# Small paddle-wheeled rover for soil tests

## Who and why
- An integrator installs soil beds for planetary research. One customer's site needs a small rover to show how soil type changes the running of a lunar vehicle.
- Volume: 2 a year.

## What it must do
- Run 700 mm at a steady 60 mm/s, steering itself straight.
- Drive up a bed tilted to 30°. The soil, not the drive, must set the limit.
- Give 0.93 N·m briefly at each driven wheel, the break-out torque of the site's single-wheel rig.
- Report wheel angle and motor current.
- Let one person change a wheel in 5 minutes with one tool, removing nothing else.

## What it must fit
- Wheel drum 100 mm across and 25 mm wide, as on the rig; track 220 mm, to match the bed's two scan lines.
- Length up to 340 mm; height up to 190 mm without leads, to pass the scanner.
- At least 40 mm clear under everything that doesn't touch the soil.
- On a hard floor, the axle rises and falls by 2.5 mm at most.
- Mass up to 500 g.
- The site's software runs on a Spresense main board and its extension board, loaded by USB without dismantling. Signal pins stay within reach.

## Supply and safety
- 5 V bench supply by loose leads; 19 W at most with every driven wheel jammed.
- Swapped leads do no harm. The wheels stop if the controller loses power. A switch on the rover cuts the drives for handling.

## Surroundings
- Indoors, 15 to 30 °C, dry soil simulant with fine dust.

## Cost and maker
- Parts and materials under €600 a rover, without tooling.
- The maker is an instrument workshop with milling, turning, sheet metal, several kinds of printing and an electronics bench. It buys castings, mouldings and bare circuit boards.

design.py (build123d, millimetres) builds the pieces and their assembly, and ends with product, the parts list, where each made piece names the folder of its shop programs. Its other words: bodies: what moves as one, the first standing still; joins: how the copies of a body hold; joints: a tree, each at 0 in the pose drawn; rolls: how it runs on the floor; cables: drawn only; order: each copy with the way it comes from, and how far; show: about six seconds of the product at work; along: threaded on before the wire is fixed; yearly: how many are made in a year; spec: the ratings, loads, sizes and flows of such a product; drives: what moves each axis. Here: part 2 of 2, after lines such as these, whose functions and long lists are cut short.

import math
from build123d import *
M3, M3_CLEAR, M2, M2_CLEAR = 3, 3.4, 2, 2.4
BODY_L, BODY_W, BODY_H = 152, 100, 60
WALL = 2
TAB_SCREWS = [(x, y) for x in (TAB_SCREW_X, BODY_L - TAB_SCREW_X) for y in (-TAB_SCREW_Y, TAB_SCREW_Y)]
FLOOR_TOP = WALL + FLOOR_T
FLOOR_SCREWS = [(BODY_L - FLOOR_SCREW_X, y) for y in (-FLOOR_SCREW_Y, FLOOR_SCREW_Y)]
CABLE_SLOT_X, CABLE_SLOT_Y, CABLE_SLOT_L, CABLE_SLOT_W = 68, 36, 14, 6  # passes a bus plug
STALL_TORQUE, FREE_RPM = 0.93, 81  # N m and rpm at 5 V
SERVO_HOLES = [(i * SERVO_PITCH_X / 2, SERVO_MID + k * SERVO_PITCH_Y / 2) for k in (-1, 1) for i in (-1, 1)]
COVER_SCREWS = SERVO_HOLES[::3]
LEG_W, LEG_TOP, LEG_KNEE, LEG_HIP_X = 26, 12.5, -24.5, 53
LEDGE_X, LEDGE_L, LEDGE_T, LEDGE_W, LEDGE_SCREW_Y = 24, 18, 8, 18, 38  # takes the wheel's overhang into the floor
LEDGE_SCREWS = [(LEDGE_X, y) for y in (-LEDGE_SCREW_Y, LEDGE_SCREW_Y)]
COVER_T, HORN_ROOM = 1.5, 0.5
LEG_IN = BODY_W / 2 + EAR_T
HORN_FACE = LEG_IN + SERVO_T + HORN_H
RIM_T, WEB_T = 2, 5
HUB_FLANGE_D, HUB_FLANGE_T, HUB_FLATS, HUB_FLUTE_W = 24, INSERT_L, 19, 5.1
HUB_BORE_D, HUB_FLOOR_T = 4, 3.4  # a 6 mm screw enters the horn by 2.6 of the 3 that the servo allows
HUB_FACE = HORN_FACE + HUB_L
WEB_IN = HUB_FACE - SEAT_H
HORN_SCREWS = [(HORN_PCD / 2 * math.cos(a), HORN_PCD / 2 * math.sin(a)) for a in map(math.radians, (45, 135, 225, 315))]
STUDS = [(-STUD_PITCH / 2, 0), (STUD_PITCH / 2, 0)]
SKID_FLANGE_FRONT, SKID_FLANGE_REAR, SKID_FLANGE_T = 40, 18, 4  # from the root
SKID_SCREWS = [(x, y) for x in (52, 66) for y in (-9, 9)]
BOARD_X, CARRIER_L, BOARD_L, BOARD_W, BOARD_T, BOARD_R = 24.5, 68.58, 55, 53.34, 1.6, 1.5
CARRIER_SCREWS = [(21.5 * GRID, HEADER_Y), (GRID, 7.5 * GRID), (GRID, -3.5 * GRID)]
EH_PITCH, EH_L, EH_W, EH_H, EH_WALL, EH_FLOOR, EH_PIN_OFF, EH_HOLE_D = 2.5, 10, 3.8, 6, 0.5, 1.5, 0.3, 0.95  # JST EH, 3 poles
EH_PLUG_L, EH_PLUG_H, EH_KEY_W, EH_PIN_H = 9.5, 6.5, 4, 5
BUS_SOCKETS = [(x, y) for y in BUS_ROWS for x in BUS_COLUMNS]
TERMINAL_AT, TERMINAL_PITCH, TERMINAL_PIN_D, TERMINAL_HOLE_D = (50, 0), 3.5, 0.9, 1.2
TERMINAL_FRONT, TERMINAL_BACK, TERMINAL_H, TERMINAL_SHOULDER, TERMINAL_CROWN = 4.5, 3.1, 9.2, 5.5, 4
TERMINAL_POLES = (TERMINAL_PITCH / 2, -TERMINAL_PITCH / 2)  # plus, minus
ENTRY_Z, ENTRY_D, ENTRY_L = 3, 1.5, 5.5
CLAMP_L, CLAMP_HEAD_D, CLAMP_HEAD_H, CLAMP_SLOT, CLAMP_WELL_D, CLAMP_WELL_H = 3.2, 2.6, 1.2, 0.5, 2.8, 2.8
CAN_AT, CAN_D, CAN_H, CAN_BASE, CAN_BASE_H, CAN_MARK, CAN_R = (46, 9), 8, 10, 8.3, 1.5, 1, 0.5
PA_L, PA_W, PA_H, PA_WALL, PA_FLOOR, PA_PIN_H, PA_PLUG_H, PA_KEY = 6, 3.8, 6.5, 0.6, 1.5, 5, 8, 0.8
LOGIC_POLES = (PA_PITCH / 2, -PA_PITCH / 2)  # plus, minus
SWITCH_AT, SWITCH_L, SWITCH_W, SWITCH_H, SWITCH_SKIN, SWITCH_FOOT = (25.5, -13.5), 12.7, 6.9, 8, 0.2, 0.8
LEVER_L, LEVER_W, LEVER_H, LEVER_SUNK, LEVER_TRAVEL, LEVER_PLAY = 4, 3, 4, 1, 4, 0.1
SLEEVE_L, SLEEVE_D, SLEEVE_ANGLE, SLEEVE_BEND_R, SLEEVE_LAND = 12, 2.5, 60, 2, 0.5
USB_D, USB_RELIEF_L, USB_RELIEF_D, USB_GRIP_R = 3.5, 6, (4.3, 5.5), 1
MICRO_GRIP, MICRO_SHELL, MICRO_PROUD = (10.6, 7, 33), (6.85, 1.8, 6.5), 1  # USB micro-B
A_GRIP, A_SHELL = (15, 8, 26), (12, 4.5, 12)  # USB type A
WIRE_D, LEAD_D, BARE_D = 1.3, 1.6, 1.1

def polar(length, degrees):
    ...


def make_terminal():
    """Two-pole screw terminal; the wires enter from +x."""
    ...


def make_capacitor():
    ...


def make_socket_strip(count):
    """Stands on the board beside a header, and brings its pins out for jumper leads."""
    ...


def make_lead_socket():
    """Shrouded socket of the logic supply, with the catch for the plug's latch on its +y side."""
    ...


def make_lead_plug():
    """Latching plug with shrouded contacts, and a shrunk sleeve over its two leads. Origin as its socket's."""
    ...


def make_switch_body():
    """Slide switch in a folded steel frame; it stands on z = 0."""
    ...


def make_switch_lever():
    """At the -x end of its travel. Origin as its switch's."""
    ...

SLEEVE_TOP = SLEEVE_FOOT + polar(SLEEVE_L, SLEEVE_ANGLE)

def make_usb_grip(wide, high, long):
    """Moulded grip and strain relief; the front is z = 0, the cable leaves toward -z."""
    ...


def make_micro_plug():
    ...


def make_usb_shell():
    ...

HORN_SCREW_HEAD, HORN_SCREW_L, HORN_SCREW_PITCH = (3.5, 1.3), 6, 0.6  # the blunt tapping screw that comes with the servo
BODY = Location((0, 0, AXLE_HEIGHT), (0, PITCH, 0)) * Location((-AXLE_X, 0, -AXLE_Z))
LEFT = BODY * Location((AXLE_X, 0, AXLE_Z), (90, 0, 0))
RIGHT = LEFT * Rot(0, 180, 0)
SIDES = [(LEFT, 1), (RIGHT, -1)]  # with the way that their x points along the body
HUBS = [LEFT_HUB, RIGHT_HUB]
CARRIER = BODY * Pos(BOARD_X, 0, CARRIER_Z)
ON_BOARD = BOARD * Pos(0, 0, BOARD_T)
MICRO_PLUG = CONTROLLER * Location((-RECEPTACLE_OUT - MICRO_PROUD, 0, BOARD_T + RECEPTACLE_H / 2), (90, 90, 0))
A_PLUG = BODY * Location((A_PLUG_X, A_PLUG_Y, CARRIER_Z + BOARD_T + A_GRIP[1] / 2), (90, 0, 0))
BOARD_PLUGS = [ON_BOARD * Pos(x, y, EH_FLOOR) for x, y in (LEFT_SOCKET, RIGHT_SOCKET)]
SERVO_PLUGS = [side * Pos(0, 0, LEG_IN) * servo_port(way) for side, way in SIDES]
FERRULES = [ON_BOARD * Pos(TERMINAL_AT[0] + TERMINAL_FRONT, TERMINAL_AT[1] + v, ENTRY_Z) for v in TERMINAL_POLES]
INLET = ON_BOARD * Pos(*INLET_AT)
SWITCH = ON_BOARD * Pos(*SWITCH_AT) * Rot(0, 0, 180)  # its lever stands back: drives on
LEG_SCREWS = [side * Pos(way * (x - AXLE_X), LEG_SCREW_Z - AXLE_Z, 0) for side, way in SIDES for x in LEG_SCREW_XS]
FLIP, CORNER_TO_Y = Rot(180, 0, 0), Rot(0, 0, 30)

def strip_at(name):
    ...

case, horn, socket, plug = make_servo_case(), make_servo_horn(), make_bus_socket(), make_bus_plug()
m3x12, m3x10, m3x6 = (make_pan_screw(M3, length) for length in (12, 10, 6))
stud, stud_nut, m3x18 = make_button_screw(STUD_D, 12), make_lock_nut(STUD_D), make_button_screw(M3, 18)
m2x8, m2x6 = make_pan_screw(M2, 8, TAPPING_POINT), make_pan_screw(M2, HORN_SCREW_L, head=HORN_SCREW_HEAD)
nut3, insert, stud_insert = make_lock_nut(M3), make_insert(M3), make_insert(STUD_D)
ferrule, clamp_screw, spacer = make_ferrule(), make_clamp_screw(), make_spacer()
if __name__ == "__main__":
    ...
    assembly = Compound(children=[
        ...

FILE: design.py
        *[ON_BOARD * Pos(x, y) * socket for x, y in BUS_SOCKETS],  # Bus socket
        ON_BOARD * Pos(*TERMINAL_AT) * make_terminal(),  # Screw terminal-1
        ON_BOARD * Pos(*CAN_AT) * make_capacitor(),  # Capacitor-1
        *[ON_BOARD * Pos(TERMINAL_AT[0], TERMINAL_AT[1] + v, ENTRY_Z + ENTRY_D / 2) * clamp_screw for v in TERMINAL_POLES],  # Terminal screw
        strip_at("upper") * make_socket_strip(10),  # Socket strip 10-1
        strip_at("lower") * make_socket_strip(8),  # Socket strip 8-1
        strip_at("analog") * make_socket_strip(6),  # Socket strip 6-1
        SWITCH * make_switch_body(),  # Drive switch-1
        SWITCH * make_switch_lever(),  # Switch lever-1
        INLET * make_lead_socket(),  # Lead socket-1
        *[at * plug for at in BOARD_PLUGS + SERVO_PLUGS],  # Bus plug
        *[at * ferrule for at in FERRULES],  # Ferrule
        INLET * make_lead_plug(),  # Lead plug-1
        MICRO_PLUG * make_micro_plug(),  # USB micro plug-1
        A_PLUG * make_usb_grip(*A_GRIP),  # USB plug grip-1
        A_PLUG * make_usb_shell(),  # USB plug shell-1
        *[BODY * Pos(x, y, BODY_H) * m3x12 for x, y in TAB_SCREWS],  # Frame screw
        *[BODY * Pos(x, y, 0) * FLIP * m3x12 for x, y in TAB_SCREWS + FLOOR_SCREWS],  # Frame screw
        *[BODY * Pos(x, y, WALL - SKID_FLANGE_T) * FLIP * m3x12 for x, y in SKID_SCREWS],  # Frame screw
        *[BODY * Pos(x, y, BODY_H - 2 * WALL) * FLIP * nut3 for x, y in TAB_SCREWS],  # Nut M3
        *[BODY * Pos(x, y, 2 * WALL) * nut3 for x, y in TAB_SCREWS],  # Nut M3
        *[BODY * Pos(x, y, FLOOR_TOP) * CORNER_TO_Y * nut3 for x, y in FLOOR_SCREWS + SKID_SCREWS],  # Nut M3
        *[at * Pos(0, 0, LEG_IN) * m3x10 for at in LEG_SCREWS],  # Leg screw
        *[at * Pos(0, 0, BODY_W / 2 - WALL) * FLIP * CORNER_TO_Y * nut3 for at in LEG_SCREWS],  # Nut M3
        *[BODY * Pos(x, y, FLOOR_TOP) * m3x18 for x, y in LEDGE_SCREWS],  # Ledge screw
        *[BODY * Pos(x, y, -LEDGE_T) * FLIP * CORNER_TO_Y * nut3 for x, y in LEDGE_SCREWS],  # Nut M3
        *[at * Pos(x, y, HUB_FACE) * stud_insert for at in HUBS for x, y in STUDS],  # Hub insert
        *[at * Pos(x, y, HUB_FACE - HUB_FLANGE_T) * FLIP * stud for at in HUBS for x, y in STUDS],  # Wheel screw
        *[at * Pos(x, y, WEB_IN + WEB_T) * stud_nut for at in HUBS for x, y in STUDS],  # Wheel nut
        *[at * Pos(x, y, HORN_FACE + HUB_FLOOR_T) * m2x6 for at in HUBS for x, y in HORN_SCREWS],  # Horn screw
        *[side * Pos(x, y, LEG_IN + LEG_W) * m2x8 for side, _ in SIDES for x, y in SERVO_HOLES],  # Servo screw
        *[side * Pos(way * x, y, LEG_IN - COVER_T) * FLIP * m2x8 for side, way in SIDES for x, y in COVER_SCREWS],  # Cover screw
        *[CARRIER * Pos(x, y, 0) * insert for x, y in CARRIER_SCREWS],  # Floor insert
        *[CARRIER * Pos(x, y, BOARD_T) * m3x6 for x, y in CARRIER_SCREWS],  # Board screw
    ])


# ---------------------------------------------------------------- product


def point(place, x=0, y=0, z=0):
    return list((place * Pos(x, y, z)).position)


def heading(place, x, y, z):
    return list(Vector(point(place, x, y, z)) - Vector(point(place)))


def copies(name, *numbers):
    return [f"{name}-{n}" for n in numbers]


def span(name, first, last):
    return copies(name, *range(first, last + 1))


def cable(d, finish, start, through, end=None):
    """start and end: a point and the way the cable runs there; through: points between them, in body coordinates."""
    spots = [Vector(start[0]), *(Vector(point(BODY, *p)) for p in through), *([Vector(end[0])] if end else [])]
    runs = [(b - a).normalized() for a, b in zip(spots, spots[1:])]
    ways = [Vector(start[1]), *((a + b).normalized() for a, b in zip(runs, runs[1:])), Vector(end[1]) if end else runs[-1]]
    return {"d": d, "finish": finish, "through": [["frame", list(p), list(w)] for p, w in zip(spots, ways)]}


def servo_wires(n, over_board):
    """Ground, 5 V and data from a socket of the bus board, through the floor and down behind leg n, each to the same pole. A point's fourth number is the twist of the three wires."""
    y = (-1, 1)[n]
    way = [*over_board, (CABLE_SLOT_X, y * CABLE_SLOT_Y, 8, 0), (CABLE_SLOT_X - 1, y * CABLE_SLOT_Y, -3, 0), (58, y * 40, -18, -30), (42, y * 48, -33, -60), (24, y * 57, -41, -90)]
    wires = []
    for k in (-1, 0, 1):
        spread = [(x + (s := polar(-k * (WIRE_D + 0.3), twist)).X, v, z + s.Y) for x, v, z, twist in way]
        start = point(BOARD_PLUGS[n], 0, k * EH_PITCH, EH_PLUG_H), heading(BOARD_PLUGS[n], 0, 0, 1)
        end = point(SERVO_PLUGS[n], 0, k * EH_PITCH, EH_PLUG_H), heading(SERVO_PLUGS[n], 0, 0, -1)
        wires.append(cable(WIRE_D, "black plastic", start, spread, end))
    return wires


def supply_leads(pole, finish, motor_way, logic_way, knot, tip):
    """The motor lead and the logic lead of one pole, twisted together at their bare ends."""
    twisted = point(BODY, *knot), list((Vector(point(BODY, *tip)) - Vector(point(BODY, *knot))).normalized())
    rise = polar(1, SLEEVE_ANGLE)
    motor = point(FERRULES[pole], SLEEVE_TOP.X, 0, SLEEVE_TOP.Y), heading(FERRULES[pole], rise.X, 0, rise.Y)
    logic = point(INLET, LOGIC_POLES[pole], 0, PA_PLUG_H + SLEEVE_L), heading(INLET, 0, 0, 1)
    return [cable(LEAD_D, finish, motor, motor_way + [knot]), cable(LEAD_D, finish, logic, logic_way + [knot]), cable(BARE_D, "copper", twisted, [tip])]


def printed(folder, **more):
    return {"folder": folder, "material": "PETG", "finish": "#1f1f21 plastic", **more}


def bought(name, finish, material, grams, **more):
    return {"bought": name, "finish": finish, "material": material, "grams": grams, **more}


def m2_thread(x, y, start, end, male=False, pitch=0.4):
    return {"male": male, "d": M2, "pitch": pitch, "from": [x, y, start], "to": [x, y, end]}


def put(names, way, travel=30):
    return {"put": names, "from": way, "travel": travel}


SERVO = "bus servo Dynamixel XC330-M288-T, 5 V 1.8 A, 0.93 N m, 81 rpm, coreless motor, 288:1 metal gears, ball bearings, magnetic encoder"
EXTENSION = "Spresense extension board, Uno shield sockets, 5 V"
TERMINAL = "terminal block, 2 poles, pcb 3.5 mm, 1.5 mm2, 10 A"
SLIDE_SWITCH = "slide switch SPDT, 12.7 x 6.9, 4 mm travel, lever 4"
USB_LEAD = "USB plug, type A, moulded on a 3.5 mm cable, 5 V 0.5 A"
UP, DOWN, FRONT, REAR = heading(BODY, 0, 0, 1), heading(BODY, 0, 0, -1), heading(BODY, -1, 0, 0), heading(BODY, 1, 0, 0)
TO_LEFT, TO_RIGHT = [0, -1, 0], [0, 1, 0]
USB_WAY = [
    (-10, -1, 17.8), (-19, -3, 21), (-23.3, -9, 28.7), (-19.5, -14.5, 36.8), (-10, -16, 40.5), (3, -12, 40.5),  # out at the lower slot, in at the upper
    (31, 7, 37), (45, 22, 39), (56, 30, 46), (70, 35, 53), (87, 40, 55.5), (103, 34, 55), (108, 15, 52), (103, -18, 49),  # over the boards
    (99, -31, 37), (101, -32, 21), (109, -29, 14), (119, -26, 16), (125, -22, 27), (123, -7, 45), (131, 13, 49), (136, 27, 48), (133, 38, 46),  # round the rear
    (121, 43, 43), (100, 42, 40), (80, 43, 42), (71, 43, 38), (67.5, 42.5, 29.5), (71, 40.5, 21), (79, 36.5, 17), (86.5, 29, 16.6),  # back to the free plug
]
HEADER_NUMBERS = ("10-1", "8-1", "8-2", "6-1")
HEADER_COPIES = [(f"Header bar {n}", f"Header pins {n}") for n in HEADER_NUMBERS]
ON_TOP = [*span("Bus socket", 1, 6), "Screw terminal-1", "Capacitor-1", "Drive switch-1", "Lead socket-1", *[f"Socket strip {n}-1" for n in (10, 8, 6)]]


def wheel_body(n):
    return [f"Servo horn-{n}", f"Hub-{n}", f"Wheel-{n}", *[f"{name}-{k}" for name in ("Hub insert", "Wheel screw", "Wheel nut") for k in (2 * n - 1, 2 * n)],
            *span("Horn screw", 4 * n - 3, 4 * n)]


def leg_steps(n, name, out, inward):
    """The wheel's screws go into the hub; servo, cover and hub go on the leg, and the leg on its side wall."""
    return [
        {"group": f"{name} hub", "steps": [
            {"put": [f"Hub-{n}"]},
            put(span("Hub insert", 2 * n - 1, 2 * n), out),
            put(span("Wheel screw", 2 * n - 1, 2 * n), inward, 45)]},
        {"group": f"{name} leg", "steps": [
            {"put": [f"{name} leg-1"]},
            put([f"Nut M3-{18 + n}"], inward, 15),
            put([f"Servo case-{n}", f"Servo horn-{n}"], inward, 40),
            put(span("Servo screw", 4 * n - 3, 4 * n), out),
            put([f"Servo cover-{n}"], inward),
            put(span("Cover screw", 2 * n - 1, 2 * n), inward),
            put([f"@{name} hub"], out),
            put(span("Horn screw", 4 * n - 3, 4 * n), out, 45),
            put([f"Bus plug-{n + 2}"], REAR, 15)]},
        {"group": f"{name} side", "steps": [
            {"put": [f"{name} side-1"]},
            put(span("Nut M3", 13 + 2 * n, 14 + 2 * n), UP, 15),
            put([f"@{name} leg"], out),
            put(span("Leg screw", 2 * n - 1, 2 * n), out, 40)]},
    ]


def end_steps(n, name, out, inward):
    """An end wall takes its four nuts, and slides in between the side walls' tabs."""
    nuts = copies("Nut M3", 2 * n - 1, 2 * n, 2 * n + 3, 2 * n + 4)
    return [{"group": f"{name} wall", "steps": [{"put": [f"End wall-{n}"]}, put(nuts, inward, 15)]}, put([f"@{name} wall"], out)]


def wheel_steps(n, out):
    """The screws stand fast in the hub, so one nut driver from outside fits or changes a wheel."""
    return [put([f"Wheel-{n}"], out), put(span("Wheel nut", 2 * n - 1, 2 * n), out)]


product = {
    "name": "Two-wheeled lunar test rover",
    "yearly": 2,
    "pieces": {
        "Floor": printed("floor"),
        "Left side": printed("left_side"),
        "Right side": printed("right_side"),
        "End wall": printed("end_wall"),
        "Skid": printed("skid"),
        "Left leg": printed("left_leg"),
        "Right leg": printed("right_leg"),
        "Servo cover": printed("servo_cover"),
        "Hub": printed("hub"),
        "Wheel": printed("wheel"),
        "Bus board": {"folder": "bus_board", "material": "FR4", "finish": "#1f559c plastic"},
        "Servo case": bought(SERVO, "black plastic", "PA6-GF30", 21),
        "Servo horn": bought(SERVO, "black plastic", "PA6-GF30", 2),
        "Carrier board": bought(EXTENSION, "black plastic", "FR4", 24),
        "Card slot": bought(EXTENSION, "nickel", "stainless steel 304", 0.5),
        "Controller board": bought("Spresense main board, microcontroller, 5 V 0.5 W", "#1b2440 plastic", "FR4", 7),
        "Controller spacer": bought("snap-in board spacer, nylon, 3 mm, for holes of 2.2 in boards of 1.6", "black plastic", "PA6", 0.05),
        **{f"Header bar {n}": bought(f"shield header, {n} pins at 2.54 mm, 3 A", "black plastic", "PBT-GF30", 0.02 * n) for n in (6, 8, 10)},
        **{f"Header pins {n}": bought(f"shield header, {n} pins at 2.54 mm, 3 A", "tin", "brass C260", 0.04 * n) for n in (6, 8, 10)},
        "Bus socket": bought("socket JST B3B-EH-A, 3 poles, 2.5 mm pitch, 3 A", "white plastic", "PA6", 0.3),
        "Bus plug": bought("plug JST EHR-3, 3 poles, 2.5 mm pitch, 3 A", "#ece8dc plastic", "PA6", 0.3),
        "Screw terminal": bought(TERMINAL, "#5fc083 plastic", "PA6", 0.9, threads=[m2_thread(0, v, ENTRY_Z + ENTRY_D / 2, TERMINAL_H - CLAMP_WELL_H) for v in TERMINAL_POLES]),
        "Terminal screw": bought(TERMINAL, "zinc steel", "brass C360", 0.1, threads=[m2_thread(0, 0, 0, CLAMP_L, male=True)]),
        "Capacitor": bought("electrolytic capacitor 470 uF 16 V, 8 x 10 can", "aluminium", "aluminium 1050-H14", 0.8),
        **{f"Socket strip {n}": bought(f"socket strip, {n} poles at 2.54 mm, 3 A", "black plastic", "PBT-GF30", 0.08 * n) for n in (6, 8, 10)},
        "Drive switch": bought(SLIDE_SWITCH, "zinc steel", "zinc steel", 1.54),
        "Switch lever": bought(SLIDE_SWITCH, "black plastic", "acetal (POM)", 0.3),
        "Lead socket": bought("socket JST B02B-PAKK, 2 poles, 2 mm pitch, keyed, latching, 3 A", "black plastic", "PA6", 0.2),
        "Lead plug": bought("plug JST PAP-02V-K, 2 poles, 2 mm pitch, keyed, latching, 3 A", "black plastic", "PA6", 0.3),
        "Ferrule": bought("insulated pin terminal, 0.5 mm2, 8 A", "black plastic", "copper", 0.3),
        "USB micro plug": bought("USB plug, micro-B, moulded on a 3.5 mm cable, 5 V 0.5 A", "white plastic", "PVC", 2),
        "USB plug grip": bought(USB_LEAD, "white plastic", "PVC", 4),
        "USB plug shell": bought(USB_LEAD, "nickel", "stainless steel 304", 1.3),
        "Frame screw": {"bought": "ISO7045 M3x12", "finish": "zinc steel"},
        "Wheel screw": {"bought": "ISO7380 M2.5x12", "finish": "zinc steel"},  # set in high-strength threadlocker, and tightened until its head seats on the insert
        "Wheel nut": {"bought": "ISO10511 M2.5", "finish": "zinc steel"},  # drawn up to 0.1 N m: 15 MPa on the web
        "Leg screw": {"bought": "ISO7045 M3x10", "finish": "zinc steel"},
        "Ledge screw": {"bought": "ISO7380 M3x18", "finish": "blackened steel"},
        "Board screw": {"bought": "ISO7045 M3x6", "finish": "zinc steel"},
        "Servo screw": {"bought": "TAPPING 2x8", "finish": "blackened steel"},
        "Cover screw": {"bought": "TAPPING 2x8", "finish": "zinc steel"},
        "Horn screw": bought("thread-forming screw for plastics 2 x 6, blunt end, pan head, cross recess PH0", "zinc steel", "cold-heading steel C10C", 0.2,
                             threads=[m2_thread(0, 0, 0, -HORN_SCREW_L, male=True, pitch=-HORN_SCREW_PITCH)]),
        "Nut M3": {"bought": "ISO10511 M3", "finish": "zinc steel"},
        "Floor insert": {"bought": "INSERT M3x4"},
        "Hub insert": {"bought": "INSERT M2.5x4"},
    },
    "bodies": {"frame": ["Floor-1"], "left wheel": wheel_body(1), "right wheel": wheel_body(2), "switch lever": ["Switch lever-1"]},
    "joins": [
        *[[name, "Floor-1", "press"] for name in span("Floor insert", 1, 3)],
        *[[name, f"Hub-{n}", "press"] for n in (1, 2) for name in span("Hub insert", 2 * n - 1, 2 * n)],
        *[[name, board, "snap"] for name in span("Controller spacer", 1, 4) for board in ("Carrier board-1", "Controller board-1")],
        ["Lead plug-1", "Lead socket-1", "snap"],
        ["Card slot-1", "Carrier board-1", "solder"],
        *[[pins, "Bus board-1", "solder"] for _, pins in HEADER_COPIES],
        *[[name, "Bus board-1", "solder"] for name in ON_TOP],
        ["Controller board-1", "Carrier board-1", "press"],
        *[[pins, "Carrier board-1", "press"] for _, pins in HEADER_COPIES],
        ["Bus plug-1", "Bus socket-5", "press"],
        ["Bus plug-2", "Bus socket-6", "press"],
        ["Bus plug-3", "Servo case-1", "press"],
        ["Bus plug-4", "Servo case-2", "press"],
        ["USB micro plug-1", "Controller board-1", "press"],
        ["USB plug grip-1", "Carrier board-1", "rests"],
    ],
    "joints": [
        {"name": "left wheel", "type": "hinge", "on": "frame", "moves": "left wheel", "at": point(LEFT, 0, 0, HORN_FACE), "axis": [0, -1, 0]},
        {"name": "right wheel", "type": "hinge", "on": "frame", "moves": "right wheel", "at": point(RIGHT, 0, 0, HORN_FACE), "axis": [0, -1, 0]},
        {"name": "drives off", "type": "slide", "on": "frame", "moves": "switch lever", "at": point(SWITCH, 0, 0, SWITCH_H), "axis": FRONT, "range": [0, LEVER_TRAVEL]},
    ],
    # The servo's lasting torque is a fifth of its stall torque.
    "drives": [{"joint": f"{name} wheel", "by": [f"Servo case-{n}", f"Servo horn-{n}"], "rated": STALL_TORQUE / 5, "peak": STALL_TORQUE, "speed": FREE_RPM * 6, "brake": False} for n, name in ((1, "left"), (2, "right"))],
    "rolls": {"along": [-1, 0, 0], "wheels": [["left wheel", "Wheel-1"], ["right wheel", "Wheel-2"]]},
    # Motor rail: 5 V, 3.6 A at stall, from the bench supply by an orange and a white lead (0.5 mm2) to the screw terminal,
    #   then through the 4 A fuse and two FETs back to back, which block swapped leads, to the bus sockets.
    #   The FETs conduct only while the slide switch is on and the controller holds its enable pin high: if the logic supply fails, the wheels stop.
    #   They switch on softly, so that charging the bulk capacitor doesn't pull the logic rail down.
    # Logic rail: 5 V, 0.2 A, from the same supply by the second pair (0.3 mm2) to the keyed, latched inlet, then through a 0.5 A resettable fuse
    #   in each pole and a Schottky diode to the power header, carrier and controller. The diode blocks reverse voltage and keeps USB power
    #   from the motors; it leaves 4.6 V, and the controller runs down to USB's 4.4.
    # Stop: the rover has no cell, so in a run the operator stops it with the bench supply's output switch. The slide switch cuts both drives for handling.
    # Each servo holds its motor, driver and encoder, and takes ground, 5 V (1.8 A) and data by three black wires (0.4 mm2) from one bus socket.
    # The controller's serial port reaches the data wire through two buffers on the bus board, which run on the logic rail; the carrier's I/O jumper stands at 5 V.
    # There are no brakes, fans or other sensors.
    # The white USB lead loads the program; between tests it stays plugged in and is stowed in the frame.
    "cables": [
        *servo_wires(0, [(55, 5, 38, 0), (59, -3, 34.5, 0), (61, -13, 35, 0), (62.5, -23, 35.5, 0), (65, -33, 24, 0)]),
        *servo_wires(1, [(59, 19.5, 41, 0), (60, 28, 35.5, 0), (63, 33, 22, 0)]),
        *supply_leads(0, "#e8802a plastic", [(92, -4, 47), (101, -10, 55.5), (109, -11, 63.5), (113, -7, 74), (110, -3, 86), (103, -2.5, 95)],
                      [(57, 15, 54), (65, 6, 60), (77, 2, 65), (88, 0, 73.5), (95, -1, 86)], (97, -3, 101.5), (102, -3, 107)),
        *supply_leads(1, "white plastic", [(93, -8, 46), (101, -13.5, 58), (111, -6, 69), (117, -0.5, 80), (111, 1, 91)],
                      [(54, 14, 54), (64, 4, 60.5), (74, 1, 66.5), (82, 1, 75.5), (89, -1, 88)], (96.5, -1, 103), (101, -2, 109)),
        cable(USB_D, "white plastic", (point(MICRO_PLUG, 0, 0, -MICRO_GRIP[2]), heading(MICRO_PLUG, 0, 0, -1)), USB_WAY,
              (point(A_PLUG, 0, 0, -A_GRIP[2]), heading(A_PLUG, 0, 0, 1))),
    ],
    "order": [
        {"put": ["Floor-1"]},
        put(span("Floor insert", 1, 3), UP),
        put(["Skid-1"], DOWN),
        put(copies("Nut M3", 11, 13), TO_LEFT, 10),
        put(copies("Nut M3", 12, 14), TO_RIGHT, 10),
        put(span("Frame screw", 11, 14), DOWN),
        *leg_steps(1, "Left", TO_LEFT, TO_RIGHT),
        put(["@Left side"], TO_LEFT, 40),
        *leg_steps(2, "Right", TO_RIGHT, TO_LEFT),
        put(["@Right side"], TO_RIGHT, 40),
        put(span("Ledge screw", 1, 2), UP, 60),
        put(span("Frame screw", 9, 10), DOWN),
        put(span("Nut M3", 9, 10), UP, 15),
        *end_steps(1, "front", FRONT, REAR),
        *end_steps(2, "rear", REAR, FRONT),
        put(span("Frame screw", 1, 4), UP),
        put(span("Frame screw", 5, 8), DOWN),
        {"group": "controller", "steps": [{"put": ["Carrier board-1", "Card slot-1"]}, put(span("Controller spacer", 1, 4), UP), put(["Controller board-1"], UP)]},
        put(["@controller"], UP, 60),
        put(span("Board screw", 1, 3), UP, 60),
        put(["USB micro plug-1"], FRONT, 40),
        {"group": "bus board", "steps": [{"put": ["Bus board-1"]}, put([*ON_TOP, "Switch lever-1", *span("Terminal screw", 1, 2)], UP), *[put(list(header), DOWN) for header in HEADER_COPIES]]},
        put(["@bus board"], UP, 60),
        put(span("Bus plug", 1, 2), UP, 40),
        put(["Lead plug-1"], UP, 40),
        put(["USB plug grip-1", "USB plug shell-1"], UP, 60),
        put(span("Ferrule", 1, 2), REAR, 10),  # the terminal's screws are backed off for this step and tightened after it
        *wheel_steps(1, TO_LEFT),
        *wheel_steps(2, TO_RIGHT),
    ],
    "show": [
        {"move": {"roll": 380}, "seconds": 4, "steady": True},
        {"move": {"roll": 190}, "seconds": 2},
    ],
    "spec": {"grams": 450, "volts": 5, "watts": 19, "loads": [{"joint": f"{name} wheel", "newton_metres": STALL_TORQUE} for name in ("left", "right")]},
}
